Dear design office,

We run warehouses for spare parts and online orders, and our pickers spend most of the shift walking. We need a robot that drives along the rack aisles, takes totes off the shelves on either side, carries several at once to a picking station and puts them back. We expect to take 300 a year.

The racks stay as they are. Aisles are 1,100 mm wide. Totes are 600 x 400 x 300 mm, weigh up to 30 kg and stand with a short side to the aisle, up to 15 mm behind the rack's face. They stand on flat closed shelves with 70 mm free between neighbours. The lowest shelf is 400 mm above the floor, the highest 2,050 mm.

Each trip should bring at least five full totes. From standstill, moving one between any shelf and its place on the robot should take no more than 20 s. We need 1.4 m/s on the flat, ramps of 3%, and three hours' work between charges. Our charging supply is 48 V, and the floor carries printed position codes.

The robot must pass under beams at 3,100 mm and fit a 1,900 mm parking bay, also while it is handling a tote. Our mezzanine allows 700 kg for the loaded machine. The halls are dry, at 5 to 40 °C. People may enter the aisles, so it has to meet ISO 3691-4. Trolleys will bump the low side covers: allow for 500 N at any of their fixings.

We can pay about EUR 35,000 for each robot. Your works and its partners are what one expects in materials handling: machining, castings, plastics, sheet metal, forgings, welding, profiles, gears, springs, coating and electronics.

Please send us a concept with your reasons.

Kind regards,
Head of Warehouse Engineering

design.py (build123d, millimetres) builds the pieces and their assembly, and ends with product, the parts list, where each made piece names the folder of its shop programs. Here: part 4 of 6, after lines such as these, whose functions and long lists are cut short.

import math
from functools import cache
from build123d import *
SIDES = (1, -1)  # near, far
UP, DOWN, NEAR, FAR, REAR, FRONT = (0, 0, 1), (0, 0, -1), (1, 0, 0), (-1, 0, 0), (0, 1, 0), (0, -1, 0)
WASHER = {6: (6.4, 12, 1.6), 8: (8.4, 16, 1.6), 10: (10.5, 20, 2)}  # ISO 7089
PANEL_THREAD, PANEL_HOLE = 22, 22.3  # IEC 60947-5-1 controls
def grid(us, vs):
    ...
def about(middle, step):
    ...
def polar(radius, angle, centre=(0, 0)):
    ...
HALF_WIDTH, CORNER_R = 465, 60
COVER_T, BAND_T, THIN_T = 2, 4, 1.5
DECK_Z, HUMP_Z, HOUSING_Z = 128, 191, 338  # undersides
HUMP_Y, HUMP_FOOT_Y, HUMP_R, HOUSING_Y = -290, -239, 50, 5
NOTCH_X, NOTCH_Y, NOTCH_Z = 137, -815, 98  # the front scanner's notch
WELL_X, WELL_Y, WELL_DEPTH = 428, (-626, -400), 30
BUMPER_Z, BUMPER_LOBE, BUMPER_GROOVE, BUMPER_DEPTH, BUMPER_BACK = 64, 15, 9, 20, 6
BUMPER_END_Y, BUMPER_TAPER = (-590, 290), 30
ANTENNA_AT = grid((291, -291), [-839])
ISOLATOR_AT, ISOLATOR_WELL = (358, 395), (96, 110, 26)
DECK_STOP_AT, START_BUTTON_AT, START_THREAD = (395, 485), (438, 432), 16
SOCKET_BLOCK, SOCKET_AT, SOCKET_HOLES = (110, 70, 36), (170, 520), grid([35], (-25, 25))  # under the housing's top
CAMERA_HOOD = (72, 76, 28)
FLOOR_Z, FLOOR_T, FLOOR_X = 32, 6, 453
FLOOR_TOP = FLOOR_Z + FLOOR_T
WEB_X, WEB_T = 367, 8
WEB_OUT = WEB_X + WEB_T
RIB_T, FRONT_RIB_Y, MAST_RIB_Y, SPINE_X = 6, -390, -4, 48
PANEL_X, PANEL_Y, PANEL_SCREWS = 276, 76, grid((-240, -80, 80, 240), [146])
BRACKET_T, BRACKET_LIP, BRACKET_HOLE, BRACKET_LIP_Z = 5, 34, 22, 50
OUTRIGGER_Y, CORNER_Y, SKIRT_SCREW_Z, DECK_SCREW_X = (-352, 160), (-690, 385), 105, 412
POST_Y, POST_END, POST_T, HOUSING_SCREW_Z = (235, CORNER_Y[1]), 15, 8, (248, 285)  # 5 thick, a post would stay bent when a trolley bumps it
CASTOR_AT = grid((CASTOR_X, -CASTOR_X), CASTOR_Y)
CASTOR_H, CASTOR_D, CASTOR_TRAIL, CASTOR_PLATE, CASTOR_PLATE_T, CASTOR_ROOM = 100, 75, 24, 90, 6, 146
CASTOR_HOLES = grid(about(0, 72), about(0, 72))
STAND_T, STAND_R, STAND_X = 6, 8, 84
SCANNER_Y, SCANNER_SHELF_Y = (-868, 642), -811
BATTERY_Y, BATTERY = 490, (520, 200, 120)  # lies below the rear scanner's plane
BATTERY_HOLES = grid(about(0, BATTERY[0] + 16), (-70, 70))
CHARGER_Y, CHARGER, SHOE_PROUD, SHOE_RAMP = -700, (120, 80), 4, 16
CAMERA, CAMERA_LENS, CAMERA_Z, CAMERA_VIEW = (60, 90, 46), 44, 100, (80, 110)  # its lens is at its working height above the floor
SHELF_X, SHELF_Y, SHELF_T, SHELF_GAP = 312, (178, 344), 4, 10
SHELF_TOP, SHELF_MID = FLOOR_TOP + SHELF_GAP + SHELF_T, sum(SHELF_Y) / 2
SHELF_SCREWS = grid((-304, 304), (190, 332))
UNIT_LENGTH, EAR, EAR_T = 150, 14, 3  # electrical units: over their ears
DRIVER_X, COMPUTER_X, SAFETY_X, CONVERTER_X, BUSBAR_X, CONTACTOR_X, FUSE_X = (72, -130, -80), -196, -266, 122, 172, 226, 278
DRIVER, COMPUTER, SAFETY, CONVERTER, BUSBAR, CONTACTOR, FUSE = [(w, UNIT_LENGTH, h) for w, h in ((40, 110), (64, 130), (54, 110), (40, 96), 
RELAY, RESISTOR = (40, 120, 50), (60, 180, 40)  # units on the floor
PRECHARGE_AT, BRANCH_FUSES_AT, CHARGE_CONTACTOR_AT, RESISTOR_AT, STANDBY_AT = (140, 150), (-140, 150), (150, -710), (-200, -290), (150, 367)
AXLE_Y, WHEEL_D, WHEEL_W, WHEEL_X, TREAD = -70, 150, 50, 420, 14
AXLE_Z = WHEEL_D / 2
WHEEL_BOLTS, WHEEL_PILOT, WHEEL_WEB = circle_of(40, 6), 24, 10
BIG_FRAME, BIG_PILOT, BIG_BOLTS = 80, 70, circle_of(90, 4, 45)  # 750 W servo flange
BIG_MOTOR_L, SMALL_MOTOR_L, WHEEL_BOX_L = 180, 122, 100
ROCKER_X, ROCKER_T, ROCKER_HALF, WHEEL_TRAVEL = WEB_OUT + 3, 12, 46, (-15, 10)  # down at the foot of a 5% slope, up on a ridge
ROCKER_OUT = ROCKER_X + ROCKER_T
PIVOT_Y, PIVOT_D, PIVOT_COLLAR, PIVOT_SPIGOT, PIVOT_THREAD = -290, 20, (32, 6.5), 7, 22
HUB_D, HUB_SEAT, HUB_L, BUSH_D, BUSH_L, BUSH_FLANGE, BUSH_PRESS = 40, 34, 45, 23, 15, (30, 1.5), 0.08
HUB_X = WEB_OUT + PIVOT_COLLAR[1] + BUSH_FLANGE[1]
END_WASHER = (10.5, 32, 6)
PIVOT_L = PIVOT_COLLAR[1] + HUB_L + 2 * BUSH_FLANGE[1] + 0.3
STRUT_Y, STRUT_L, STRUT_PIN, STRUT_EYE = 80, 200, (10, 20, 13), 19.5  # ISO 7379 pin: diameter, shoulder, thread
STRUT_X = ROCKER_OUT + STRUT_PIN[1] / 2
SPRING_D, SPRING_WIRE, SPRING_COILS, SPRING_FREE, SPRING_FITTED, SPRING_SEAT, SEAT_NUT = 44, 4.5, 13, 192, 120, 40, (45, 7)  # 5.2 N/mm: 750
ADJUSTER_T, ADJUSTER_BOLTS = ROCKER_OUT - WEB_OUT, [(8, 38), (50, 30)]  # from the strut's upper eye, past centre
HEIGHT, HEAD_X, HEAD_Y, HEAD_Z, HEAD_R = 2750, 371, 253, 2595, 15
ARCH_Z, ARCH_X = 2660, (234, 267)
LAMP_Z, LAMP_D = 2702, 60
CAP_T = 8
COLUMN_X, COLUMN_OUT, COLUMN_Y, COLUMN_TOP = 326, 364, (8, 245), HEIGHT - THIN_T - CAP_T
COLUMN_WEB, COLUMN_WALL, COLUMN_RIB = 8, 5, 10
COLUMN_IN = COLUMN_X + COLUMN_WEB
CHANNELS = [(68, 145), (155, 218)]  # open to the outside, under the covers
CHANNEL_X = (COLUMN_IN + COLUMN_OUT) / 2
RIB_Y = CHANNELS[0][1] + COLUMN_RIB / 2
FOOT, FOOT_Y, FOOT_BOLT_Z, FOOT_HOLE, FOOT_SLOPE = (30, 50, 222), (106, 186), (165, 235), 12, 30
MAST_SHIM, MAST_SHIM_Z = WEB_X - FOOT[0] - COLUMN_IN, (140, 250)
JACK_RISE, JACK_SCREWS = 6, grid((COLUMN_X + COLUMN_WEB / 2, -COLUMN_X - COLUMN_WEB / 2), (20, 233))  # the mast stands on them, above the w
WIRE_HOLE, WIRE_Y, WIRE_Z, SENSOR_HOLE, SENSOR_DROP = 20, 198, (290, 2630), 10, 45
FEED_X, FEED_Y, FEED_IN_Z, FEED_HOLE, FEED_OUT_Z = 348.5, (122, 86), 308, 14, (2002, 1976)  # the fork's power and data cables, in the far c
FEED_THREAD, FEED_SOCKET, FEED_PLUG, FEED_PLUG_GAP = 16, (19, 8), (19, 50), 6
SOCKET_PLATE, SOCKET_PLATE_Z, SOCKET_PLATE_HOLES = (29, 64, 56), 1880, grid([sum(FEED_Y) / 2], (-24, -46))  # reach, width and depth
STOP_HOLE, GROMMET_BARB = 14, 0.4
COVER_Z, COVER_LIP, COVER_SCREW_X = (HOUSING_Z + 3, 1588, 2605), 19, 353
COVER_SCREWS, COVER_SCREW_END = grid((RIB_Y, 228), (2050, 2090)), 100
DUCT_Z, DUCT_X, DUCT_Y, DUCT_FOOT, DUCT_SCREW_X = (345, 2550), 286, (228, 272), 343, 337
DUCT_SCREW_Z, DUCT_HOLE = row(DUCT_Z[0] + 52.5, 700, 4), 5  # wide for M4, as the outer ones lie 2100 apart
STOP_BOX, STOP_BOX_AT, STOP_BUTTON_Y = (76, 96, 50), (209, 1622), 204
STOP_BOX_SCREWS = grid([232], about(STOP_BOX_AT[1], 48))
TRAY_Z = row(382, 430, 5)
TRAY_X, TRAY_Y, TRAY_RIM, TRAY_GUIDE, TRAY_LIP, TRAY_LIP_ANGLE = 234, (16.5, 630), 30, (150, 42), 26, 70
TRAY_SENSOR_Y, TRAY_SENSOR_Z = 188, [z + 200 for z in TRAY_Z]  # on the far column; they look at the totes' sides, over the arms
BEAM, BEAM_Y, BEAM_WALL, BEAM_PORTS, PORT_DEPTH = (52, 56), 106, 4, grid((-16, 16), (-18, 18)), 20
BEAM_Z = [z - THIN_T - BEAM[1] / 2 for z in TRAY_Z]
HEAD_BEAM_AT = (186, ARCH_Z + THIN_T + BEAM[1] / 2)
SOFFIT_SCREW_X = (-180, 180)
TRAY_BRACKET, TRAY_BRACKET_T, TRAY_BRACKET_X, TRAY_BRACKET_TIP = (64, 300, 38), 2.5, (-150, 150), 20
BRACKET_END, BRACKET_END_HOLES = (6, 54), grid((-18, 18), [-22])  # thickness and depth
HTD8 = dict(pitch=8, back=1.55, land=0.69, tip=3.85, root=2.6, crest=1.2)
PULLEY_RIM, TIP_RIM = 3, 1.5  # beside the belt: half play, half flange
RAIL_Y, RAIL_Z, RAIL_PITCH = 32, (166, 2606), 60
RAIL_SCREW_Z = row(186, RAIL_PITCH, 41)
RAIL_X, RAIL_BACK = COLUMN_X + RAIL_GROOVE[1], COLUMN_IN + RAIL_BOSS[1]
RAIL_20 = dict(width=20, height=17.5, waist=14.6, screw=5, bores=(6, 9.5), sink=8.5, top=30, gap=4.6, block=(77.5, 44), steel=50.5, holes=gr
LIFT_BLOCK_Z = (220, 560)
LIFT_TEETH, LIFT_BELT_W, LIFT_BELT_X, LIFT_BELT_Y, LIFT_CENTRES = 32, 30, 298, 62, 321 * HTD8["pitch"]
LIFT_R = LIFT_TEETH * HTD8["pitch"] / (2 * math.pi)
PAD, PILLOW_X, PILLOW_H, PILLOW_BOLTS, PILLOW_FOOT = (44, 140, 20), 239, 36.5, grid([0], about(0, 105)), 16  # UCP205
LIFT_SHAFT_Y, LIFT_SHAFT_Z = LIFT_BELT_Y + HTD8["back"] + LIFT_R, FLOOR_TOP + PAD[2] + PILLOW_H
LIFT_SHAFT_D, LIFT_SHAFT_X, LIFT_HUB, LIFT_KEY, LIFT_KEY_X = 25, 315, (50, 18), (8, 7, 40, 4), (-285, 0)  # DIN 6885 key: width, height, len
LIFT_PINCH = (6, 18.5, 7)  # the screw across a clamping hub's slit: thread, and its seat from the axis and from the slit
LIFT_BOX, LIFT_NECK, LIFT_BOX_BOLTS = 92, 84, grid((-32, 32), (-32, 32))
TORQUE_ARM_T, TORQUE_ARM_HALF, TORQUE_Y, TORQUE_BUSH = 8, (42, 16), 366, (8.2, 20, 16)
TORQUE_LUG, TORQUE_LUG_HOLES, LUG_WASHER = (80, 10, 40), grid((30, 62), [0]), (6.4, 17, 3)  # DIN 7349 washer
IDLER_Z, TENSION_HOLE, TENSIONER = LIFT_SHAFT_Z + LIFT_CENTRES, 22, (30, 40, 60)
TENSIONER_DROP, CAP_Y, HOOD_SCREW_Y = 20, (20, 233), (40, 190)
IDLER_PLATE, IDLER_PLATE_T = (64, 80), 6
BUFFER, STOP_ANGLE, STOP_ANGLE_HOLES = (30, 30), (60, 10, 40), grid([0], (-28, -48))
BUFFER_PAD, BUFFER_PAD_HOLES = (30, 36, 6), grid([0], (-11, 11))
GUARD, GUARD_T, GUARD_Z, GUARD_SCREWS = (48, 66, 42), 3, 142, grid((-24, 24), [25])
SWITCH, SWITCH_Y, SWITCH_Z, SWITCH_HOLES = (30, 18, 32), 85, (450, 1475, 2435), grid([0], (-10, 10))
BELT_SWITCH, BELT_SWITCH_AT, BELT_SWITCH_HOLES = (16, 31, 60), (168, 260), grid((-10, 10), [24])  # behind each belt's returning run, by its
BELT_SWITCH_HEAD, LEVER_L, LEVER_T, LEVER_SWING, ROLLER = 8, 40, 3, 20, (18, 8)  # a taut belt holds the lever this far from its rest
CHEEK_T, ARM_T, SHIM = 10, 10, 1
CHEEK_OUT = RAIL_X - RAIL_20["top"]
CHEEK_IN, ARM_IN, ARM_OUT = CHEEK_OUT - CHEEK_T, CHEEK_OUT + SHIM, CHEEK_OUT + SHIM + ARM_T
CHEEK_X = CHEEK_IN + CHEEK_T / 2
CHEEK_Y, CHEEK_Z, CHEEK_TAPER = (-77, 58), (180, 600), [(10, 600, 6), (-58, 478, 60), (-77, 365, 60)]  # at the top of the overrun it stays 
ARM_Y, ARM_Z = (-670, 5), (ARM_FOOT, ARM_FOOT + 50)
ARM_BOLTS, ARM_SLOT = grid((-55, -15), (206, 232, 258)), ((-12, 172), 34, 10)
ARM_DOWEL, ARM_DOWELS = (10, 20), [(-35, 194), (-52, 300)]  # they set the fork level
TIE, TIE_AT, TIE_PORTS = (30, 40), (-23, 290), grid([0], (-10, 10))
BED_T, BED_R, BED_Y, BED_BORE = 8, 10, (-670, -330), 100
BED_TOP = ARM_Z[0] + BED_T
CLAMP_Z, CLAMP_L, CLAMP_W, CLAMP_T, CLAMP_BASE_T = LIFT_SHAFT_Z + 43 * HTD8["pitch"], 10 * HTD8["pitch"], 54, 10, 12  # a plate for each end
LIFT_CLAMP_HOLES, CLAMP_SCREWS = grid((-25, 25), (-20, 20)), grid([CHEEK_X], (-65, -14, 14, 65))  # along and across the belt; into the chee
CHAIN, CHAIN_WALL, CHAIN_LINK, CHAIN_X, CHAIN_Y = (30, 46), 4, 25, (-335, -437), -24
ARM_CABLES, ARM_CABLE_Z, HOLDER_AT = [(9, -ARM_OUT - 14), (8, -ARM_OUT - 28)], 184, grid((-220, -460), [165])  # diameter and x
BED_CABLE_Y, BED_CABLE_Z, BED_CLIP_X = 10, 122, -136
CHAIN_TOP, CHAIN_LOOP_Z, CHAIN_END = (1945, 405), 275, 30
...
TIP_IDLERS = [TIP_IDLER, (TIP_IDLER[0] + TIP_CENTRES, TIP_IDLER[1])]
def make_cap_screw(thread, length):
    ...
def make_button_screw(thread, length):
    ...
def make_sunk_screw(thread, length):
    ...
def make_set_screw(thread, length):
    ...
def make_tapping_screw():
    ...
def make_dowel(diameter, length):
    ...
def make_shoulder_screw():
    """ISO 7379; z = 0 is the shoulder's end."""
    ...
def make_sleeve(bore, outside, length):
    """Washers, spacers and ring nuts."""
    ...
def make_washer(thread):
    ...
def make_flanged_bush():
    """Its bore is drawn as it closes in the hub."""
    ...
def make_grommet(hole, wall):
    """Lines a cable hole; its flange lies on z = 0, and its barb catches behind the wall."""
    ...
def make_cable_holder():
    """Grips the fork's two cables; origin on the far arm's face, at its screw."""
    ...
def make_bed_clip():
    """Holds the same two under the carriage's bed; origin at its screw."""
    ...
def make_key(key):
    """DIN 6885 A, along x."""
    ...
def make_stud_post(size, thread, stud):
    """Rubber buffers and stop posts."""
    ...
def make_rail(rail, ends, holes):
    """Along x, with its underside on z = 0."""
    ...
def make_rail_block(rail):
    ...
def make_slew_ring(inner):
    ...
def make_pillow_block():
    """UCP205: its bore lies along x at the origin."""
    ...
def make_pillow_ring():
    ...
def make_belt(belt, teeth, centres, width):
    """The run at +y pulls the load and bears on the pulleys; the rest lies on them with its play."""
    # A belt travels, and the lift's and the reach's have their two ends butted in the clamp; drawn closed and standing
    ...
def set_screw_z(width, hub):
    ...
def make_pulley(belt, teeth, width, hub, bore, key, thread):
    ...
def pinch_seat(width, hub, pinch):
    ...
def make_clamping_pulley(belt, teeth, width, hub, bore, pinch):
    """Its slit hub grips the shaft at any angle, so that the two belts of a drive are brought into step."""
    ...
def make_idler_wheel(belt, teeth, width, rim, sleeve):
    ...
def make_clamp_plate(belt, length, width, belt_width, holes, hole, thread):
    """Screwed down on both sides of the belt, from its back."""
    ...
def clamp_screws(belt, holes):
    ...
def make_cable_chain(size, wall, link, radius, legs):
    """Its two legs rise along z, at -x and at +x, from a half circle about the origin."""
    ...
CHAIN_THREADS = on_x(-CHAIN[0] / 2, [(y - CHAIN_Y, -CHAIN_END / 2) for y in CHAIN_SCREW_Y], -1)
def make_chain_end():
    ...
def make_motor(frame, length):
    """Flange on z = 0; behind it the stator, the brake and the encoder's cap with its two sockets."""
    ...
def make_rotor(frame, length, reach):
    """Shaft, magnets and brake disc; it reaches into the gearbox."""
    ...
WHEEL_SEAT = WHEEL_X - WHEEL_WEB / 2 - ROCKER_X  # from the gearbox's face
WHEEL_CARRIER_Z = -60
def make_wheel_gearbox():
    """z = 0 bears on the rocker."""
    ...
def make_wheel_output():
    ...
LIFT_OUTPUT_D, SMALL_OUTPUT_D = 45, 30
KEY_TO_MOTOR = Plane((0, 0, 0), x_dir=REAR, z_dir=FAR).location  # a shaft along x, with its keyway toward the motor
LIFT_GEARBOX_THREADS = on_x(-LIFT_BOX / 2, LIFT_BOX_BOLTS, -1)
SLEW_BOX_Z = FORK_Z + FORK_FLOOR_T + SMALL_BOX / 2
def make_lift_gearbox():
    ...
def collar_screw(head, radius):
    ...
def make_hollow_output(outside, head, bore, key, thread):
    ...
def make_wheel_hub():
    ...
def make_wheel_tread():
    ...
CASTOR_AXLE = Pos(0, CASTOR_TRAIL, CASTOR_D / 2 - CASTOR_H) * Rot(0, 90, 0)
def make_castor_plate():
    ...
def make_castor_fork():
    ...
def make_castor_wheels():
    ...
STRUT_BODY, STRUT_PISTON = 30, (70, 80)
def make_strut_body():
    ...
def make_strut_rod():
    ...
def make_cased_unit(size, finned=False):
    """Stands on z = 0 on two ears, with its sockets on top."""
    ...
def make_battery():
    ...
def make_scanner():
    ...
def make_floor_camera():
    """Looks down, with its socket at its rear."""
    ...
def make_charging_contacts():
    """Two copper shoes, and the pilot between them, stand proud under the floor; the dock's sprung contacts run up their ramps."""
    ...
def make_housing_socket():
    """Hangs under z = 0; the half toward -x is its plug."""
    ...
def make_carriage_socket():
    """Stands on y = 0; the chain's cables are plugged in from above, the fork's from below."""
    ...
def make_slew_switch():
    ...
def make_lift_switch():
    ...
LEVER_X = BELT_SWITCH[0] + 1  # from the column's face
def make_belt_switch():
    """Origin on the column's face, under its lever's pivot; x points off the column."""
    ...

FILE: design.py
@cache
def make_switch_lever():
    """Its shaft lies along z, and its roller's pin at LEVER_L along x."""
    with BuildPart() as lever:
        with BuildSketch(Plane.XY.offset(LEVER_X)):
            with Locations((LEVER_L / 2, 0)):
                SlotCenterToCenter(LEVER_L, 12)
        extrude(amount=LEVER_T)
        rod(6, BELT_SWITCH[0] - 11.9, LEVER_X)
        face, roller = LEVER_X + LEVER_T, COLUMN_X - LIFT_BELT_X
        for diameter, start, end in ((8, face, roller - ROLLER[1] / 2 - 0.1), (5, face, roller + ROLLER[1]), (8, roller + ROLLER[1] / 2 + 0.1, roller + ROLLER[1])):
            rod(diameter, start, end, on=Pos(LEVER_L, 0))
    return lever.part


@cache
def make_beam_end(thickness):
    """The overhang sensor, its reflector, or a tray's sensor; it lies on x = 0."""
    with BuildPart() as end:
        block((0, thickness), *(about(0, size) for size in OVERHANG_FACE))
        drill(on_x(thickness, [(0, 0)]), 10, 0.5)
        clearance(on_x(thickness, OVERHANG_HOLES), 3, thickness)
    return end.part


@cache
def make_feed_plug():
    """Coupling ring, grip and gland, from z = 0 up."""
    r, length = FEED_PLUG[0] / 2, FEED_PLUG[1]
    with BuildPart() as plug:
        turned([(FEED_THREAD / 2, 0), (r, 0), (r, 16), (r - 1, 17), (r - 1, length - 12), (r - 2.5, length - 10), (r - 2.5, length), (0, length), (0, 8), (FEED_THREAD / 2, 8)])
    return plug.part


@cache
def make_tote_sensor(length):
    with BuildPart() as sensor:
        block((-SENSOR_T, 0), about(0, length), SENSOR_Z)
        rod(12, -1, 0, Mode.SUBTRACT, Pos(0, 0, 17) * Rot(0, 90, 0))
        tap(on_x(0, TOTE_SENSOR_HOLES), 3, SENSOR_T)
    return sensor.part


@cache
def make_panel_head(diameter, height, thread, neck=0):
    """Buttons, lamp, isolator and antennas: a head on a threaded barrel; the panel's face is z = 0."""
    r, barrel = diameter / 2, thread / 2
    with BuildPart() as head:
        stem = [(barrel, neck), (r, neck)] if neck else [(barrel, 0), (r, 0)]
        turned([(0, -14), (barrel, -14), *stem, (r, height, min(r, height - neck) / 2), (0, height)])
    return head.part


@cache
def make_contact_block(width, length, depth):
    """Screws onto a barrel behind the panel."""
    with BuildPart() as part:
        rod(width, 0, 12)
        block(about(0, width), about(0, length), (12, depth))
        rod(PANEL_THREAD, 0, 14, Mode.SUBTRACT)
    return part.part


@cache
def make_bumper(end):
    """A contact edge with two lobes, bent round the nose (0) or the tail (1)."""
    # Its back is an aluminium carrier, which the screws clamp; drawn as one with the rubber
    line = (nose_line, tail_line)[end](BUMPER_END_Y[end])
    lobe = lambda depth: strip(beside(line, -depth), depth)
    screws = round_the_end(end, BUMPER_BACK + 1) + both_sides(HALF_WIDTH + BUMPER_BACK + 1, [BUMPER_END_SCREWS[end]])
    with BuildPart() as bumper:
        for s in SIDES:
            extrude(Pos(0, 0, s * BUMPER_GROOVE / 2) * lobe(BUMPER_DEPTH), amount=s * BUMPER_LOBE)
        outer = Wire(outline(beside(line, -BUMPER_DEPTH)).edges())
        crests = [e for e in bumper.edges() if abs(e.tangent_at(0.5).Z) < 0.1 and all(outer.distance_to((e @ u).X * Vector(NEAR) + (e @ u).Y * Vector(REAR)) < 0.01 for u in (0.2, 0.8))
                  and abs((e @ 0.5).Y - BUMPER_END_Y[end]) > 1]
        fillet(crests, 6)
        for s in SIDES:  # the lobes taper off at both ends
            root, crest, tip = s * (HALF_WIDTH + BUMPER_BACK), s * (HALF_WIDTH + BUMPER_DEPTH + 1), BUMPER_END_Y[end]
            extrude(outline([(root, tip), (crest, tip), (crest, tip + (2 * end - 1) * BUMPER_TAPER)]), amount=BUMPER_Z, both=True, mode=Mode.SUBTRACT)
        extrude(lobe(BUMPER_BACK), amount=BUMPER_GROOVE / 2 + 1, both=True)
        clearance([Pos(0, 0, -BUMPER_Z) * at for at in screws], 4, BUMPER_BACK + 2)
    return bumper.part


# ================================================================ assembly
PLACES, SCREWS = {}, {}


def placed(name, piece, *places):
    """Copies of a piece; the places are kept for the list of bodies and the order of assembly."""
    PLACES[name] = [at for some in places for at in (some if isinstance(some, list) else [some])]
    if piece.label:
        SCREWS[name] = piece.label
    return [at * piece for at in PLACES[name]]


def pair(x, y=0, z=0):
    """The same piece, shifted to the near and to the far side."""
    return [Pos(s * x, y, z) for s in SIDES]


def turned_pair(x, y=0, z=0, by=(0, 0, 180)):
    """The same piece on both sides, turned round on the far one."""
    return [Pos(x, y, z), Pos(-x, y, z) * Rot(*by)]


def frame(origin, x_dir, z_dir):
    return Plane(origin, x_dir=x_dir, z_dir=z_dir).location


HERE, FORK = Location(), Pos(0, SLEW_Y, FORK_Z)
OVER = (0, 180, 0)


def on_fork(places):
    return within([FORK], places)


def lift_frames(z, y=LIFT_SHAFT_Y):
    """On the lift belts, with y to the rear and z toward the column."""
    return [frame((s * LIFT_BELT_X, y, z), (0, 0, -s), (s, 0, 0)) for s in SIDES]


def reach_frames(x, y, z):
    """On the fork's belts, with y up and z toward the wall."""
    return on_fork([frame((s * x, y, z), (0, s, 0), (s, 0, 0)) for s in SIDES])


def along_arms(x, spots):
    """Rails and their blocks, which look inward."""
    return on_fork([frame((s * x, y, z), REAR, (-s, 0, 0)) for s in SIDES for y, z in spots])


def up_columns(heights):
    return [frame((s * RAIL_X, RAIL_Y, z), UP, (-s, 0, 0)) for s in SIDES for z in heights]


def key_seats(shaft, places, diameter, key):
    return [shaft * frame((0, diameter / 2 - key[3], z), UP, REAR) for z in places]


def set_screw_seat(width, hub, diameter, key, length):
    return facing((0, diameter / 2 + key[1] - key[3] + length, set_screw_z(width, hub)), REAR)


def beneath(places, panel):
    return within(places, [facing((0, 0, -panel), DOWN)])


WHEEL_DRIVES = [frame((s * ROCKER_X, AXLE_Y, AXLE_Z), (0, 0, -s), (s, 0, 0)) for s in SIDES]
LIFT_DRIVE = frame((0, LIFT_SHAFT_Y, LIFT_SHAFT_Z), NEAR, FRONT)
SLEW_DRIVE = frame((0, SLEW_Y + PINION_Y, SLEW_BOX_Z), DOWN, FRONT)
REACH_DRIVE = FORK * frame((0, REACH_SHAFT_Y, REACH_SHAFT_Z), NEAR, DOWN)
LIFT_SHAFT, REACH_SHAFT = LIFT_DRIVE * KEY_TO_MOTOR, REACH_DRIVE * Pos(REACH_FLOAT / 2, 0) * KEY_TO_MOTOR
REACH_BEARINGS = within([REACH_DRIVE * Pos(REACH_FLOAT / 2, 0)], both_sides(REACH_SHOULDER, [(0, 0)]))
WHEEL_MOTORS = within(WHEEL_DRIVES, [Pos(0, 0, -WHEEL_BOX_L)])
LIFT_MOTOR, SLEW_MOTOR, REACH_MOTOR = LIFT_DRIVE * Pos(0, 0, -LIFT_NECK), SLEW_DRIVE * Pos(0, 0, -SMALL_NECK), REACH_DRIVE * Pos(0, 0, -SMALL_NECK)
PIVOT, WHEEL, STRUT_EYES = [(PIVOT_Y, AXLE_Z)], [(AXLE_Y, AXLE_Z)], [(STRUT_Y, AXLE_Z), (STRUT_Y, AXLE_Z + STRUT_L)]
CASTORS = [Pos(x, y, CASTOR_H) for x, y in CASTOR_AT]
SCANNERS = [Pos(0, y, z) for y, z in zip(SCANNER_Y, (NOTCH_Z, CASTOR_H + STAND_T))]
FLOOR_CAMERA = Pos(0, AXLE_Y, CAMERA_Z + RIB_T)
PRECHARGE, BRANCH_FUSES, STANDBY = (Pos(*at, FLOOR_TOP) * Rot(0, 0, -90) for at in (PRECHARGE_AT, BRANCH_FUSES_AT, STANDBY_AT))
(INLET, RELEASE), BEHIND_BAND = service_holes(0), BAND_T + 0.2  # a nut bears on the curved band with its rim
PILLOWS = turned_pair(-PILLOW_X, LIFT_SHAFT_Y, LIFT_SHAFT_Z)[::-1]
LIFT_PULLEYS, LIFT_IDLERS = lift_frames(LIFT_SHAFT_Z), lift_frames(IDLER_Z)
FAR_LIFT_PULLEY = LIFT_PULLEYS[1] * Rot(0, 0, -90)  # its hub's screw looks up
REACH_PULLEYS, REACH_IDLERS = (reach_frames(REACH_BELT_X, y, REACH_SHAFT_Z) for y in (REACH_SHAFT_Y, REACH_SHAFT_Y + REACH_CENTRES))
TIP_WHEELS = [at for pair_ in zip(*(reach_frames(TIP_BELT_X, *spot) for spot in TIP_IDLERS)) for at in pair_]
LIFT_SLEEVE, REACH_SLEEVE = LIFT_BELT_X - LIFT_BELT_W / 2 - PULLEY_RIM - 2, REACH_BELT_X - REACH_BELT_W / 2 - PULLEY_RIM - 1.5
STOP_ANGLES = [Pos(s * COLUMN_X, RAIL_Y, z) * Rot(*turn) for s, turns in zip(SIDES, (((0, 0, 0), (180, 0, 0)), ((0, 0, 180), OVER))) for z, turn in zip(STOP_Z, turns)]
REACH_STOPS = on_fork([Pos(s * WALL_X, y, REACH_STOP_Z) * Rot(*turn) for s, turns in zip(SIDES, (((0, 0, 0), (180, 0, 0)), (OVER, (0, 0, 180)))) for y, turn in zip(REACH_STOP_Y, turns)])
COVER_X = COLUMN_OUT + THIN_T
STOP_BOXES = [frame((s * (COVER_X + STOP_BOX[2]), *STOP_BOX_AT), REAR, (-s, 0, 0)) for s in SIDES]
COLUMN_STOPS = both_sides(COVER_X + STOP_BOX[2], [(STOP_BUTTON_Y, STOP_BOX_AT[1])])
DECK_STOP, START_BUTTON = (Pos(*at, HOUSING_Z + COVER_T) for at in (DECK_STOP_AT, START_BUTTON_AT))
ISOLATOR = Pos(*ISOLATOR_AT, HOUSING_Z - ISOLATOR_WELL[2] + COVER_T)
LAMP, ANTENNAS = facing((0, 0, LAMP_Z), FRONT), on_z(DECK_Z + COVER_T, ANTENNA_AT)
TRAYS = [Pos(0, 0, z) for z in TRAY_Z]
TRAY_BRACKETS = within(TRAYS, [Pos(x, BEAM_Y + BEAM[0] / 2, -THIN_T) for x in TRAY_BRACKET_X])
CHAIN_ENDS = [Pos(x, CHAIN_Y, z) for x, z in zip(CHAIN_X, CHAIN_TOP)]
SWITCHES = [Pos(-COLUMN_X, SWITCH_Y, z) for z in SWITCH_Z]
TRAY_SENSORS = [Pos(-COLUMN_X, TRAY_SENSOR_Y, z) for z in TRAY_SENSOR_Z]
BELT_SWITCHES = turned_pair(-COLUMN_X, *BELT_SWITCH_AT)[::-1]
LEVER_LEAN = math.degrees(math.asin((BELT_SWITCH_AT[0] - LIFT_SHAFT_Y - LIFT_R - HTD8["back"] - ROLLER[0] / 2) / LEVER_L))  # from the plumb line, with its roller on the belt
LEVERS = [frame((s * COLUMN_X, *BELT_SWITCH_AT), (0, *polar(1, -90 - LEVER_LEAN)), (-s, 0, 0)) for s in SIDES]
ROLLERS = within(LEVERS, [Pos(LEVER_L, 0, COLUMN_X - LIFT_BELT_X - ROLLER[1] / 2)])
BUFFER_PADS = [facing((s * CHEEK_X, RAIL_Y, z), way) for s in SIDES for z, way in zip(CHEEK_Z, (DOWN, UP))]
FEED_SOCKETS = on_z(SOCKET_PLATE_Z - COVER_T, grid([-FEED_X], FEED_Y), -1)
FEED_PLUGS = on_z(SOCKET_PLATE_Z + FEED_PLUG_GAP, grid([-FEED_X], FEED_Y))
OVERHANG_ENDS = on_fork(turned_pair(-WALL_X, *OVERHANG_AT))
LIFT_CLAMPS = [at * Pos(s * along, -LIFT_R) * Rot(0, 0, 180) for s, at in zip(SIDES, lift_frames(CLAMP_Z)) for along in about(0, CLAMP_L)]
CHAIN_R, CHAIN_LEGS = (CHAIN_X[0] - CHAIN_X[1]) / 2, [z - CHAIN_END - CHAIN_LOOP_Z for z in CHAIN_TOP[::-1]]
FINGER_ENDS = on_fork([Pos(FINGER_CHAIN_X, y, z) * Rot(turn, 0, 0) for y, z, turn in zip(FINGER_CHAIN_Y, FINGER_CHAIN_Z, (0, 180))])
FINGER_LEGS = [y - FINGER_END_L / 2 - FINGER_LOOP_Y for y in FINGER_CHAIN_Y]
ARM_CONDUIT_X, ARM_CONDUIT_Z, PUSHER_CONDUIT_Y = TIP_X + TIP_T + CONDUIT[0] / 2, FORK_TOP - TIP_T - CONDUIT[0] / 2, PUSHER_Y - CONDUIT[0] / 2
TAB_CONDUIT_X = TOTE_DECK_X + COVER_T + CONDUIT[0] / 2
REACH_SWITCH, SLEW_HOME = FORK * Pos(-WALL_X, *REACH_SWITCH_AT), FORK * Pos(*SLEW_SWITCH_AT)
BED_CLIP, JACK_X = Pos(BED_CLIP_X, SLEW_Y, ARM_Z[0]), WALL_OUT + JACK[0] / 2
KNUCKLES = on_fork(turned_pair(FINGER_X, KNUCKLE_Y, FINGER_Z, OVER))
FINGER_MOTORS = on_fork([frame((s * FINGER_X, KNUCKLE_Y, FINGER_Z), UP, REAR) for s in SIDES])
TOTE_SENSOR_AT = on_fork([Pos(-TOTE_DECK_X - SENSOR_GAP, y, TOTE_DECK_Z) for y, _ in TOTE_SENSORS])
BOARD_AT = FORK * Pos(0, BOARD_Y, FORK_FLOOR_T + BOARD_GAP)
REACH_CLAMP_HOLES = [(y, x) for x, y in DOG_CLAMP_HOLES]
OUTER_RAIL_Y, INNER_RAIL_Y = (REACH_RAIL_Y, WALL_Y[1] - 2), (REACH_RAIL_Y, MIDDLE_Y[1])
REACH_IDLER_AT = [(REACH_SHAFT_Y + REACH_CENTRES, REACH_SHAFT_Z)]
FOOT_BOLTS, HOLDERS = grid(FOOT_Y, FOOT_BOLT_Z), [Pos(-ARM_OUT, y, z) for y, z in HOLDER_AT]


def on_shelf(*xs):
    return [Pos(x, SHELF_MID, SHELF_TOP) for x in xs]


if __name__ == "__main__":
    cap, button, sunk = make_cap_screw, make_button_screw, make_sunk_screw  # in metal, each without a lock nut is set with medium threadlocker
    assembly = Compound(children=[
        # ---- frame
        *placed("Floor plate", make_floor_plate(), Pos(0, 0, FLOOR_Z)),  # Floor plate
        *placed("Side web", make_side_web(), pair(WEB_X + WEB_T / 2)),  # Side web
        *placed("Cross rib", make_cross_rib(), Pos(0, FRONT_RIB_Y)),  # Cross rib
        *placed("Mast rib", make_mast_rib(), Pos(0, MAST_RIB_Y)),  # Mast rib
        *placed("Spine", make_spine(), pair(SPINE_X)),  # Spine
        *placed("Stand", make_stand(), [Pos(*at) * Rot(0, 0, 90) for at in CASTOR_AT], Pos(0, SCANNER_Y[1])),  # Stand
        *placed("Scanner shelf", make_scanner_shelf(), HERE),  # Scanner shelf
        *placed("Camera shelf", make_camera_shelf(), Pos(0, AXLE_Y, CAMERA_Z)),  # Camera shelf
        *placed("Outrigger", make_outrigger(), [Pos(0, y) * Rot(0, 0, turn) for turn in (0, 180) for y in OUTRIGGER_Y]),  # Outrigger
        *placed("Corner outrigger", make_corner_outrigger(), [Pos(0, y) * Rot(0, 0, turn) for turn in (0, 180) for y in CORNER_Y]),  # Corner outrigger
        *placed("Housing post", make_housing_post(), turned_pair(0, 0, sum(HOUSING_SCREW_Z) / 2, OVER)),  # Housing post
        *placed("Strut guard", make_strut_guard(), turned_pair(WEB_OUT, HOUSING_Y + BRACKET_T / 2, HUMP_Z)),  # Strut guard
        *placed("Column foot", make_column_foot(), [Pos(0, y, FLOOR_TOP) * Rot(0, 0, turn) * Pos(WEB_X - FOOT[0] / 2, 0) for turn in (0, 180) for y in FOOT_Y]),  # Column foot
        *placed("Bearing pad", make_bearing_pad(), pair(PILLOW_X, LIFT_SHAFT_Y, FLOOR_TOP)),  # Bearing pad
        *placed("Nose band", make_nose_band(), HERE),  # Nose band
        *placed("Tail band", make_tail_band(), HERE),  # Tail band
        # ---- castors and drive wheels
        *placed("Castor plate", make_castor_plate(), CASTORS),  # Castor plate
        *placed("Castor fork", make_castor_fork(), CASTORS),  # Castor fork
        *placed("Castor wheel", make_castor_wheels(), within(CASTORS, [CASTOR_AXLE])),  # Castor wheel
        *placed("Castor screw", cap(6, 12), within(CASTORS, on_z(-CASTOR_PLATE_T, CASTOR_HOLES, -1))),  # Castor screw
        *placed("Pivot pin", make_pivot_pin(), both_sides(WEB_OUT, PIVOT)),  # Pivot pin
        *placed("Pivot washer", make_sleeve(*END_WASHER), both_sides(WEB_X, PIVOT, -1), both_sides(WEB_OUT + PIVOT_L, PIVOT)),  # Pivot washer
        *placed("Pivot screw", cap(10, 25), both_sides(WEB_X - END_WASHER[2], PIVOT, -1), both_sides(WEB_OUT + PIVOT_L + END_WASHER[2], PIVOT)),  # Pivot screw
        *placed("Rocker", make_rocker(), pair(ROCKER_X + ROCKER_T / 2, AXLE_Y, AXLE_Z)),  # Rocker
        *placed("Rocker hub", make_rocker_hub(), both_sides(HUB_X, PIVOT)),  # Rocker hub
        *placed("Inner bush", make_flanged_bush(), both_sides(HUB_X, PIVOT, -1)),  # Inner bush
        *placed("Outer bush", make_flanged_bush(), both_sides(HUB_X + HUB_L, PIVOT)),  # Outer bush
        *placed("Wheel gearbox", make_wheel_gearbox(), WHEEL_DRIVES),  # Wheel gearbox
        *placed("Wheel output", make_wheel_output(), WHEEL_DRIVES),  # Wheel output
        *placed("Wheel motor", make_motor(BIG_FRAME, BIG_MOTOR_L), WHEEL_MOTORS),  # Wheel motor
        *placed("Wheel rotor", make_rotor(BIG_FRAME, BIG_MOTOR_L, WHEEL_BOX_L + WHEEL_CARRIER_Z - SUN_GAP), WHEEL_MOTORS),  # Wheel rotor
        *placed("Wheel gearbox screw", cap(6, 25), within(WHEEL_DRIVES, on_z(ROCKER_T, BIG_BOLTS))),  # Wheel gearbox screw
        *placed("Wheel hub", make_wheel_hub(), within(WHEEL_DRIVES, [Pos(0, 0, WHEEL_X - ROCKER_X)])),  # Wheel hub
        *placed("Wheel tread", make_wheel_tread(), both_sides(WHEEL_X, WHEEL)),  # Wheel tread
        *placed("Wheel screw", cap(6, 20), within(WHEEL_DRIVES, on_z(WHEEL_SEAT + WHEEL_WEB, WHEEL_BOLTS))),  # Wheel screw
        *placed("Strut body", make_strut_body(), pair(STRUT_X, STRUT_Y, AXLE_Z)),  # Strut body
        *placed("Strut rod", make_strut_rod(), pair(STRUT_X, STRUT_Y, AXLE_Z)),  # Strut rod
        *placed("Strut spring", make_strut_spring(), pair(STRUT_X, STRUT_Y, AXLE_Z + SPRING_SEAT)),  # Strut spring
        *placed("Spring seat", make_sleeve(STRUT_BODY, *SEAT_NUT), pair(STRUT_X, STRUT_Y, AXLE_Z + SPRING_SEAT - SEAT_NUT[1])),  # Spring seat
        *placed("Lower strut pin", make_shoulder_screw(), both_sides(ROCKER_OUT, STRUT_EYES[:1])),  # Lower strut pin
        *placed("Upper strut pin", make_shoulder_screw(), both_sides(ROCKER_OUT, STRUT_EYES[1:])),  # Upper strut pin
        *placed("Adjusting arm", make_adjusting_arm(), pair(WEB_OUT + ADJUSTER_T / 2, *STRUT_EYES[1])),  # Adjusting arm
        *placed("Adjusting arm screw", cap(8, 25), both_sides(ROCKER_OUT, shifted(ADJUSTER_BOLTS, STRUT_EYES[1]))),  # Adjusting arm screw
        # ---- chassis electrics
        *placed("Electrics plate", make_electrics_plate(), Pos(0, 0, SHELF_TOP - SHELF_T)),  # Electrics plate
        *placed("Plate spacer", make_sleeve(6.4, 14, SHELF_GAP), on_z(FLOOR_TOP, SHELF_SCREWS)),  # Plate spacer
        *placed("Plate screw", cap(6, 20), on_z(SHELF_TOP, SHELF_SCREWS)),  # Plate screw
        *placed("Servo driver", make_cased_unit(DRIVER, True), on_shelf(*DRIVER_X)),  # Servo driver
        *placed("Computer", make_cased_unit(COMPUTER, True), on_shelf(COMPUTER_X)),  # Computer
        *placed("Safety controller", make_cased_unit(SAFETY), on_shelf(SAFETY_X)),  # Safety controller
        *placed("Converter", make_cased_unit(CONVERTER, True), on_shelf(CONVERTER_X)),  # Converter
        *placed("Distribution block", make_cased_unit(BUSBAR), on_shelf(BUSBAR_X)),  # Distribution block
        *placed("Contactor", make_cased_unit(CONTACTOR), on_shelf(CONTACTOR_X)),  # Contactor
        *placed("Main fuse", make_cased_unit(FUSE), on_shelf(FUSE_X)),  # Main fuse
        *placed("Unit screw", cap(4, 8), on_z(SHELF_TOP + EAR_T, UNIT_SCREWS)),  # Unit screw
        *placed("Battery", make_battery(), Pos(0, BATTERY_Y, FLOOR_TOP)),  # Battery
        *placed("Battery screw", cap(6, 10), on_z(FLOOR_TOP + 4, shifted(BATTERY_HOLES, (0, BATTERY_Y)))),  # Battery screw
        *placed("Scanner", make_scanner(), SCANNERS),  # Scanner
        *placed("Scanner screw", cap(6, 10), within(SCANNERS, on_z(4, CASTOR_HOLES))),  # Scanner screw
        *placed("Floor camera", make_floor_camera(), FLOOR_CAMERA),  # Floor camera
        *placed("Charging contacts", make_charging_contacts(), Pos(0, CHARGER_Y, FLOOR_TOP)),  # Charging contacts
        *placed("Charge contactor", make_cased_unit(RELAY), Pos(*CHARGE_CONTACTOR_AT, FLOOR_TOP)),  # Charge contactor
        *placed("Precharge relay", make_cased_unit(RELAY), PRECHARGE),  # Precharge relay
        *placed("Branch fuses", make_cased_unit(RELAY), BRANCH_FUSES),  # Branch fuses
        *placed("Standby supply", make_cased_unit(RELAY), STANDBY),  # Standby supply
        *placed("Charging inlet", make_panel_head(36, 14, PANEL_THREAD), INLET),  # Charging inlet
        *placed("Inlet nut", make_sleeve(PANEL_THREAD, 30, 6), beneath([INLET], BEHIND_BAND)),  # Inlet nut
        *placed("Release switch", make_panel_head(30, 14, PANEL_THREAD), RELEASE),  # Release switch
        *placed("Release contacts", make_contact_block(30, 32, 40), beneath([RELEASE], BEHIND_BAND)),  # Release contacts
        *placed("Brake resistor", make_cased_unit(RESISTOR, True), Pos(*RESISTOR_AT, FLOOR_TOP)),  # Brake resistor
        *placed("Floor unit screw", cap(4, 8), on_z(FLOOR_TOP + EAR_T, FLOOR_UNIT_SCREWS), within([FLOOR_CAMERA], on_z(EAR_T, ear_holes(CAMERA)))),  # Floor unit screw
        # ---- chassis covers
        *placed("Skirt", make_skirt(), pair(HALF_WIDTH - COVER_T / 2)),  # Skirt
        *placed("Skirt screw", button(5, 8), both_sides(HALF_WIDTH, SKIRT_SCREWS)),  # Skirt screw
        *placed("Deck", make_deck(), Pos(0, 0, DECK_Z)),  # Deck
        *placed("Deck well", make_deck_well(), Pos(0, sum(WELL_Y) / 2, DECK_Z - WELL_DEPTH)),  # Deck well
        *placed("Camera hood", make_camera_hood(), Pos(0, AXLE_Y, DECK_Z + COVER_T + CAMERA_HOOD[2]) * Rot(*OVER)),  # Camera hood
        *placed("Wheel hump", make_wheel_hump(), pair((HALF_WIDTH + WEB_X) / 2)),  # Wheel hump
        *placed("Deck screw", button(5, 8), on_z(DECK_Z + COVER_T, DECK_SCREWS)),  # Deck screw
        *placed("Antenna", make_panel_head(40, 16, START_THREAD), ANTENNAS),  # Antenna

        *placed("Antenna nut", make_sleeve(START_THREAD, 24, 5), beneath(ANTENNAS, COVER_T)),  # Antenna nut
        *placed("Front panel", make_front_panel(), Pos(0, MAST_RIB_Y)),  # Front panel
        *placed("Front panel screw", button(5, 8), on_y(MAST_RIB_Y - COVER_T, PANEL_SCREWS, -1)),  # Front panel screw
        *placed("Housing wall", make_housing_wall(), HERE),  # Housing wall
        *placed("Housing top", make_housing_top(), Pos(0, 0, HOUSING_Z)),  # Housing top
        *placed("Isolator well", make_isolator_well(), ISOLATOR * Pos(0, 0, -COVER_T)),  # Isolator well
        *placed("Housing screw", button(5, 8), both_sides(HALF_WIDTH, HOUSING_SCREWS)),  # Housing screw
        *placed("Housing hatch", make_housing_hatch(), HERE),  # Housing hatch
        *placed("Hatch screw", button(4, 8), hatch_screws(COVER_T)),  # Hatch screw
        *placed("Housing socket", make_housing_socket(), Pos(*SOCKET_AT, HOUSING_Z)),  # Housing socket
        *placed("Housing socket screw", button(4, 10), on_z(HOUSING_Z + COVER_T, shifted(SOCKET_HOLES, SOCKET_AT))),  # Housing socket screw
        *placed("Isolator knob", make_panel_head(68, 44, PANEL_THREAD), ISOLATOR),  # Isolator knob
        *placed("Isolator switch", make_contact_block(50, 60, 60), beneath([ISOLATOR], COVER_T)),  # Isolator switch
        *placed("Start button", make_panel_head(20, 6, START_THREAD), START_BUTTON),  # Start button
        *placed("Start button nut", make_sleeve(START_THREAD, 24, 5), beneath([START_BUTTON], COVER_T)),  # Start button nut
        *placed("Stop button", make_panel_head(40, 44, PANEL_THREAD, 24), COLUMN_STOPS, DECK_STOP),  # Stop button
        *placed("Stop collar", make_sleeve(PANEL_THREAD, 42, 20), COLUMN_STOPS, DECK_STOP),  # Stop collar
        *placed("Stop contacts", make_contact_block(32, 32, 40), beneath(COLUMN_STOPS, THIN_T), beneath([DECK_STOP], COVER_T)),  # Stop contacts
        *placed("Front bumper", make_bumper(0), Pos(0, 0, BUMPER_Z)),  # Front bumper
        *placed("Rear bumper", make_bumper(1), Pos(0, 0, BUMPER_Z)),  # Rear bumper
        *placed("Bumper screw", button(4, 10), round_the_end(0, BUMPER_BACK), round_the_end(1, BUMPER_BACK)),  # Bumper screw
        *placed("Bumper end screw", button(4, 12), both_sides(HALF_WIDTH + BUMPER_BACK, BUMPER_END_SCREWS)),  # Bumper end screw
        # ---- mast
        *placed("Near column", make_near_column(), HERE),  # Near column
        *placed("Far column", make_far_column(), HERE),  # Far column
        *placed("Grommet", make_grommet(WIRE_HOLE, COLUMN_WEB), both_sides(COLUMN_X, grid([WIRE_Y], WIRE_Z), -1), on_x(-COLUMN_X, FAR_WIRE_HOLES)),  # Grommet
        *placed("Feed grommet", make_grommet(FEED_HOLE, COLUMN_WEB), on_x(-COLUMN_X, FEED_IN)),  # Feed grommet
        *placed("Chain grommet", make_grommet(WIRE_HOLE, COLUMN_WALL), [at for y, way in ((COLUMN_Y[0], -1), (CHANNELS[0][0], 1)) for at in on_y(y, grid([-FEED_X], FEED_OUT_Z), way)]),  # Chain grommet
        *placed("Socket plate", make_socket_plate(), Pos(-COLUMN_IN, 0, SOCKET_PLATE_Z)),  # Socket plate
        *placed("Socket plate screw", button(4, 10), on_x(-COLUMN_IN - COVER_T, SOCKET_PLATE_SCREWS, -1)),  # Socket plate screw
        *placed("Power socket", make_panel_head(*FEED_SOCKET, FEED_THREAD), FEED_SOCKETS[0]),  # Power socket
        *placed("Data socket", make_panel_head(*FEED_SOCKET, FEED_THREAD), FEED_SOCKETS[1]),  # Data socket
        *placed("Socket nut", make_sleeve(FEED_THREAD, 21, 4), beneath(FEED_SOCKETS, COVER_T)),  # Socket nut
        *placed("Power plug", make_feed_plug(), FEED_PLUGS[0]),  # Power plug
        *placed("Data plug", make_feed_plug(), FEED_PLUGS[1]),  # Data plug
        *placed("Switch grommet", make_grommet(SENSOR_HOLE, COLUMN_WEB), on_x(-COLUMN_X, SWITCH_WIRE_HOLES)),  # Switch grommet
        *placed("Foot washer", make_washer(10), both_sides(COLUMN_X, FOOT_BOLTS, -1)),  # Foot washer
        *placed("Foot screw", cap(10, 35), both_sides(COLUMN_X - WASHER[10][2], FOOT_BOLTS, -1)),  # Foot screw
        *placed("Mast shim", make_mast_shim(), [Pos(s * (COLUMN_IN + MAST_SHIM / 2), y) for s in SIDES for y in FOOT_Y]),  # Mast shim
        *placed("Levelling screw", make_set_screw(8, FLOOR_T + JACK_RISE), on_z(FLOOR_Z, JACK_SCREWS, -1)),  # Levelling screw
        *placed("Nip guard", make_nip_guard(), turned_pair(COLUMN_X, LIFT_SHAFT_Y, GUARD_Z)),  # Nip guard
        *placed("Guard screw", button(4, 10), both_sides(COLUMN_X - GUARD_T, GUARD_THREADS, -1)),  # Guard screw
        *placed("Tray beam", make_tray_beam(), [Pos(0, BEAM_Y, z) for z in BEAM_Z]),  # Tray beam
        *placed("Head beam", make_head_beam(), Pos(0, *HEAD_BEAM_AT)),  # Head beam
        *placed("Beam screw", cap(6, 25), both_sides(COLUMN_IN, BEAM_SCREWS)),  # Beam screw
        *placed("Low beam screw", sunk(6, 25), both_sides(COLUMN_IN, LOW_BEAM_SCREWS)),  # Low beam screw
        *placed("Lift rail", make_rail(RAIL_20, RAIL_Z, RAIL_SCREW_Z), up_columns([0])),  # Lift rail
        *placed("Lift rail screw", cap(5, 20), both_sides(RAIL_X - RAIL_20["height"] + RAIL_20["sink"], grid([RAIL_Y], RAIL_SCREW_Z), -1)),  # Lift rail screw
        *placed("Stop angle", make_stop_angle(), STOP_ANGLES),  # Stop angle
        *placed("Stop angle screw", cap(8, 25), both_sides(COLUMN_X - STOP_ANGLE[1], STOP_SCREWS, -1)),  # Stop angle screw
        *placed("Lift buffer", make_stud_post(BUFFER, 8, STOP_ANGLE[1]), within(STOP_ANGLES[::2], [Pos(CHEEK_X - COLUMN_X, 0)])),  # Lift buffer
        *placed("Top buffer", make_stud_post(BUFFER, 8, STOP_ANGLE[1]), within(STOP_ANGLES[1::2], [Pos(CHEEK_X - COLUMN_X, 0)])),  # Top buffer
        *placed("Lift switch", make_lift_switch(), SWITCHES),  # Lift switch
        *placed("Lift switch screw", cap(3, 35), within(SWITCHES, on_x(SWITCH[0], SWITCH_HOLES))),  # Lift switch screw
        *placed("Tray sensor", make_beam_end(OVERHANG_T[0]), TRAY_SENSORS),  # Tray sensor
        *placed("Tray sensor screw", cap(3, 20), within(TRAY_SENSORS, on_x(OVERHANG_T[0], OVERHANG_HOLES))),  # Tray sensor screw
        *placed("Belt switch", make_belt_switch(), BELT_SWITCHES),  # Belt switch
        *placed("Switch lever", make_switch_lever(), LEVERS),  # Switch lever
        *placed("Switch roller", make_sleeve(5.1, *ROLLER), ROLLERS),  # Switch roller
        *placed("Belt switch screw", cap(4, 25), both_sides(COLUMN_X - BELT_SWITCH[0], BELT_SWITCH_SCREWS, -1)),  # Belt switch screw
        *placed("Column cap", make_column_cap(), pair(CHANNEL_X, 0, COLUMN_TOP)),  # Column cap
        *placed("Column cap screw", sunk(5, 20), on_z(COLUMN_TOP + CAP_T, grid((CHANNEL_X, -CHANNEL_X), [RIB_Y]))),  # Column cap screw
        *placed("Lower column cover", make_lower_column_cover(), Pos(0, 0, sum(COVER_Z[:2]) / 2), Pos(0, 0, sum(COVER_Z[:2]) / 2) * Rot(*OVER)),  # Lower column cover
        *placed("Near column cover", make_near_column_cover(), Pos(0, 0, sum(COVER_Z[1:]) / 2)),  # Near column cover
        *placed("Far column cover", make_far_column_cover(), Pos(0, 0, sum(COVER_Z[1:]) / 2)),  # Far column cover
        *placed("Column cover screw", button(4, 8), both_sides(COVER_X, COVER_SCREWS), on_y(COLUMN_Y[1] + THIN_T, grid((COVER_SCREW_X, -COVER_SCREW_X), sum(COVER_LIP_Z, [])))),  # Column cover screw
        *placed("Cover grommet", make_grommet(STOP_HOLE, THIN_T), both_sides(COVER_X, [(STOP_BUTTON_Y, STOP_BOX_AT[1])])),  # Cover grommet
        *placed("Cable duct", make_cable_duct(), turned_pair(0, 0, sum(DUCT_Z) / 2, OVER)),  # Cable duct
        *placed("Duct screw", button(4, 8), on_y(COLUMN_Y[1] + COVER_T, grid((DUCT_SCREW_X, -DUCT_SCREW_X), DUCT_SCREW_Z))),  # Duct screw
        *placed("Stop box", make_stop_box(), STOP_BOXES),  # Stop box
        *placed("Stop box spacer", make_sleeve(4.3, 8, STOP_BOX[2] - THIN_T), both_sides(COVER_X, STOP_BOX_SCREWS)),  # Stop box spacer
        *placed("Stop box screw", cap(4, 60), both_sides(COVER_X + STOP_BOX[2], STOP_BOX_SCREWS)),  # Stop box screw
        *placed("Head hood", make_head_hood(), HERE),  # Head hood
        *placed("Head end", make_head_end(), pair(HEAD_X - THIN_T / 2)),  # Head end
        *placed("Hood screw", button(5, 8), on_z(HEIGHT, grid((CHANNEL_X, -CHANNEL_X), HOOD_SCREW_Y))),  # Hood screw
        *placed("Head soffit", make_head_soffit(), Pos(0, HEAD_Y / 2)),  # Head soffit
        *placed("Soffit screw", button(4, 8), on_z(ARCH_Z, grid(SOFFIT_SCREW_X, HEAD_BEAM_AT[:1]), -1)),  # Soffit screw
        *placed("Lamp", make_panel_head(LAMP_D, 14, PANEL_THREAD), LAMP),  # Lamp
        *placed("Lamp nut", make_sleeve(PANEL_THREAD, 30, 6), beneath([LAMP], THIN_T)),  # Lamp nut
        # ---- trays
        *placed("Tray", make_tray(), TRAYS),  # Tray
        *placed("Tray bracket", make_tray_bracket(), TRAY_BRACKETS),  # Tray bracket
        *placed("Bracket end", make_bracket_end(), TRAY_BRACKETS),  # Bracket end
        *placed("Tray screw", cap(6, 16), within(TRAY_BRACKETS, on_y(BRACKET_END[0], BRACKET_END_HOLES))),  # Tray screw
        *placed("Tray corner", make_tray_corner(), within(TRAYS, turned_pair(TRAY_X, TRAY_Y[1], 0, (0, 0, 90)))),  # Tray corner
        *placed("Tray corner screw", make_tapping_screw(), within(TRAYS, on_z(-THIN_T, TRAY_CORNER_SCREWS, -1))),  # Tray corner screw
        # ---- lift drive
        *placed("Lift gearbox", make_lift_gearbox(), LIFT_DRIVE),  # Lift gearbox
        *placed("Lift output", make_hollow_output(LIFT_OUTPUT_D, LIFT_BOX, LIFT_SHAFT_D, LIFT_KEY, 6), LIFT_DRIVE),  # Lift output
        *placed("Lift collar screw", make_set_screw(6, 10), LIFT_DRIVE * collar_screw(LIFT_BOX, LIFT_SHAFT_D / 2 + 10)),  # Lift collar screw
        *placed("Lift motor", make_motor(BIG_FRAME, BIG_MOTOR_L), LIFT_MOTOR),  # Lift motor
        *placed("Lift rotor", make_rotor(BIG_FRAME, BIG_MOTOR_L, LIFT_NECK - LIFT_OUTPUT_D / 2 - SUN_GAP), LIFT_MOTOR),  # Lift rotor
        *placed("Lift gearbox screw", cap(6, 20), within([Pos(-TORQUE_ARM_T, 0) * LIFT_DRIVE], LIFT_GEARBOX_THREADS)),  # Lift gearbox screw
        *placed("Torque arm", make_torque_arm(), Pos(TORQUE_BUSH_X + TORQUE_ARM_T / 2, LIFT_SHAFT_Y, LIFT_SHAFT_Z)),  # Torque arm
        *placed("Torque lug", make_torque_lug(), Pos(TORQUE_LUG_X, TORQUE_Y, FLOOR_TOP) * Rot(0, 0, 180)),  # Torque lug
        *placed("Torque bush", make_sleeve(*TORQUE_BUSH), on_x(TORQUE_BUSH_X, [(TORQUE_Y, LIFT_SHAFT_Z)], -1)),  # Torque bush
        *placed("Torque screw", cap(8, 25), on_x(TORQUE_BUSH_X - TORQUE_BUSH[2], [(TORQUE_Y, LIFT_SHAFT_Z)], -1)),  # Torque screw
        *placed("Lug washer", make_sleeve(*LUG_WASHER), on_z(FLOOR_TOP + TORQUE_LUG[1], TORQUE_LUG_SCREWS)),  # Lug washer
        *placed("Lug screw", cap(6, 20), on_z(FLOOR_TOP + TORQUE_LUG[1] + LUG_WASHER[2], TORQUE_LUG_SCREWS)),  # Lug screw
        *placed("Lift shaft", make_lift_shaft(), LIFT_SHAFT),  # Lift shaft
        *placed("Lift key", make_key(LIFT_KEY), key_seats(LIFT_SHAFT, LIFT_KEY_X, LIFT_SHAFT_D, LIFT_KEY)),  # Lift key
        *placed("Pillow block", make_pillow_block(), PILLOWS),  # Pillow block
        *placed("Pillow ring", make_pillow_ring(), PILLOWS),  # Pillow ring
        *placed("Pillow set screw", make_set_screw(6, 6), within(PILLOWS, [Pos(16, 0, LIFT_SHAFT_D / 2 + 6)])),  # Pillow set screw
        *placed("Pillow washer", make_washer(10), within(PILLOWS, on_z(PILLOW_FOOT - PILLOW_H, PILLOW_BOLTS))),  # Pillow washer
        *placed("Pillow screw", cap(10, 35), within(PLACES["Pillow washer"], [Pos(0, 0, WASHER[10][2])])),  # Pillow screw
        *placed("Lift pulley", make_pulley(HTD8, LIFT_TEETH, LIFT_BELT_W, LIFT_HUB, LIFT_SHAFT_D, LIFT_KEY, 6), LIFT_PULLEYS[0]),  # Lift pulley
        *placed("Lift set screw", make_set_screw(6, 8), LIFT_PULLEYS[0] * set_screw_seat(LIFT_BELT_W, LIFT_HUB, LIFT_SHAFT_D, LIFT_KEY, 8)),  # Lift set screw
        *placed("Far lift pulley", make_clamping_pulley(HTD8, LIFT_TEETH, LIFT_BELT_W, LIFT_HUB, LIFT_SHAFT_D, LIFT_PINCH), FAR_LIFT_PULLEY),  # Far lift pulley
        *placed("Lift hub screw", cap(LIFT_PINCH[0], 20), FAR_LIFT_PULLEY * pinch_seat(LIFT_BELT_W, LIFT_HUB, LIFT_PINCH)),  # Lift hub screw
        *placed("Lift belt", make_belt(HTD8, LIFT_TEETH, LIFT_CENTRES, LIFT_BELT_W), [frame((s * LIFT_BELT_X, LIFT_SHAFT_Y, LIFT_SHAFT_Z), UP, NEAR) for s in SIDES]),  # Lift belt
        *placed("Lift idler", make_idler_wheel(HTD8, LIFT_TEETH, LIFT_BELT_W, PULLEY_RIM, 30), LIFT_IDLERS),  # Lift idler
        *placed("Lift idler sleeve", make_sleeve(12.2, 30, COLUMN_X - IDLER_PLATE_T - LIFT_SLEEVE), both_sides(LIFT_SLEEVE, [(LIFT_SHAFT_Y, IDLER_Z)])),  # Lift idler sleeve
        *placed("Idler plate", make_idler_plate(), pair(COLUMN_X - IDLER_PLATE_T / 2, LIFT_SHAFT_Y, IDLER_Z)),  # Idler plate
        *placed("Lift idler screw", cap(12, 80), both_sides(LIFT_SLEEVE, [(LIFT_SHAFT_Y, IDLER_Z)], -1)),  # Lift idler screw
        *placed("Tensioner", make_tensioner(), pair(CHANNEL_X, LIFT_SHAFT_Y, IDLER_Z)),  # Tensioner
        *placed("Tension screw", sunk(8, 60), on_z(COLUMN_TOP + CAP_T, grid((CHANNEL_X, -CHANNEL_X), [LIFT_SHAFT_Y]))),  # Tension screw
        *placed("Chain hanger", make_chain_hanger(), HERE),  # Chain hanger
        *placed("Chain stay", make_chain_stay(), HERE),  # Chain stay
        *placed("Hanger screw", button(4, 8), on_y(COLUMN_Y[0] - COVER_T, grid([-HANGER_X], HANGER_SCREW_Z + STAY_SCREW_Z), -1)),  # Hanger screw
        *placed("Cable chain", make_cable_chain(CHAIN, CHAIN_WALL, CHAIN_LINK, CHAIN_R, CHAIN_LEGS), Pos(sum(CHAIN_X) / 2, CHAIN_Y, CHAIN_LOOP_Z)),  # Cable chain
        *placed("Chain end", make_chain_end(), CHAIN_ENDS),  # Chain end
        *placed("Upper chain screw", button(4, 10), within([Pos(-COVER_T, 0) * CHAIN_ENDS[0]], CHAIN_THREADS)),  # Upper chain screw
        # ---- carriage
        *placed("Lift block", make_rail_block(RAIL_20), up_columns(LIFT_BLOCK_Z)),  # Lift block
        *placed("Cheek", make_cheek(), pair(CHEEK_X)),  # Cheek
        *placed("Buffer pad", make_buffer_pad(), BUFFER_PADS),  # Buffer pad
        *placed("Pad screw", sunk(4, 16), [Pos(s * CHEEK_X, RAIL_Y) * at for s in SIDES for z, way in zip(CHEEK_Z, (-1, 1)) for at in on_z(z + way * BUFFER_PAD[2], BUFFER_PAD_HOLES, way)]),  # Pad screw
        *placed("Lift block screw", cap(5, 16), both_sides(CHEEK_IN, LIFT_BLOCK_SCREWS, -1)),  # Lift block screw
        *placed("Clamp base", make_clamp_base(), turned_pair(0, LIFT_BELT_Y, CLAMP_Z, OVER)),  # Clamp base
        *placed("Clamp base screw", sunk(5, 25), within(PLACES["Clamp base"], on_y(0, CLAMP_SCREWS))),  # Clamp base screw
        *placed("Lift clamp", make_clamp_plate(HTD8, CLAMP_L, CLAMP_W, LIFT_BELT_W, LIFT_CLAMP_HOLES, countersink, 5), LIFT_CLAMPS),  # Lift clamp
        *placed("Lift clamp screw", sunk(5, 20), within(LIFT_CLAMPS, clamp_screws(HTD8, LIFT_CLAMP_HOLES))),  # Lift clamp screw
        *placed("Carriage arm", make_carriage_arm(), pair(ARM_IN + ARM_T / 2)),  # Carriage arm
        *placed("Carriage shim", make_carriage_shim(), pair(CHEEK_OUT + SHIM / 2)),  # Carriage shim
        *placed("Carriage bed", make_carriage_bed(), Pos(0, SLEW_Y, ARM_Z[0])),  # Carriage bed
        *placed("Carriage dowel", make_dowel(*ARM_DOWEL), both_sides(ARM_OUT - (ARM_OUT - CHEEK_IN - ARM_DOWEL[1]) / 2, ARM_DOWELS, -1)),  # Carriage dowel
        *placed("Carriage screw", cap(8, 20), both_sides(CHEEK_IN, ARM_BOLTS, -1)),  # Carriage screw
        *placed("Carriage tie", make_carriage_tie(), Pos(0, *TIE_AT)),  # Carriage tie
        *placed("Tie shim", make_tie_shim(), pair(CHEEK_IN - SHIM / 2, *TIE_AT)),  # Tie shim
        *placed("Tie screw", cap(6, 40), both_sides(ARM_OUT, TIE_SCREWS)),  # Tie screw
        *placed("Cable holder", make_cable_holder(), HOLDERS),  # Cable holder
        *placed("Bed clip", make_bed_clip(), BED_CLIP),  # Bed clip
        *placed("Holder screw", button(4, 10), within(HOLDERS, on_x(-4, [(0, 0)], -1)), beneath([BED_CLIP], 4)),  # Holder screw
        *placed("Chain carrier", make_chain_carrier(), HERE),  # Chain carrier
        *placed("Carrier screw", button(6, 12), on_x(-ARM_OUT - CARRIER_T, CARRIER_BOLTS, -1)),  # Carrier screw
        *placed("Carriage socket", make_carriage_socket(), Pos(CARRIER_SOCKET_AT[0], CARRIER_Y + CARRIER_T, CARRIER_SOCKET_AT[1])),  # Carriage socket
        *placed("Carriage socket screw", button(4, 10), on_y(CARRIER_Y, shifted(CARRIER_SOCKET_HOLES, CARRIER_SOCKET_AT), -1)),  # Carriage socket screw
        *placed("Lower chain screw", button(4, 10), within([Pos(-CARRIER_T, 0) * CHAIN_ENDS[1]], CHAIN_THREADS)),  # Lower chain screw
        # ---- slew
        *placed("Ring gear", make_ring_gear(), Pos(0, SLEW_Y, BED_TOP) * Rot(0, 0, 90)),  # Ring gear
        *placed("Slew outer ring", make_slew_ring(False), Pos(0, SLEW_Y, SLEW_BEARING_Z)),  # Slew outer ring
        *placed("Slew inner ring", make_slew_ring(True), Pos(0, SLEW_Y, SLEW_BEARING_Z)),  # Slew inner ring
        *placed("Outer ring screw", cap(8, 45), on_z(SLEW_BEARING_Z + SLEW_BEARING["width"] - SLEW_BEARING["sink"], shifted(SLEW_BEARING["outer"], (0, SLEW_Y)))),  # Outer ring screw
        *placed("Slew buffer", make_stud_post(SLEW_BUFFER, 8, BED_T), on_z(BED_TOP, shifted(SLEW_BUFFERS + [SLEW_SWITCH_AT], (0, SLEW_Y)))),  # Slew buffer
        *placed("Slew hub", make_slew_hub(), FORK * Pos(0, 0, -SLEW_HUB_H)),  # Slew hub
        *placed("Inner ring screw", cap(8, 35), on_fork(on_z(FORK_FLOOR_T, SLEW_BEARING["inner"]))),  # Inner ring screw
        *placed("Slew post", make_stud_post(SLEW_POST, 8, FORK_FLOOR_T), on_fork(on_z(0, SLEW_POSTS, -1))),  # Slew post
        *placed("Slew switch", make_slew_switch(), SLEW_HOME),  # Slew switch
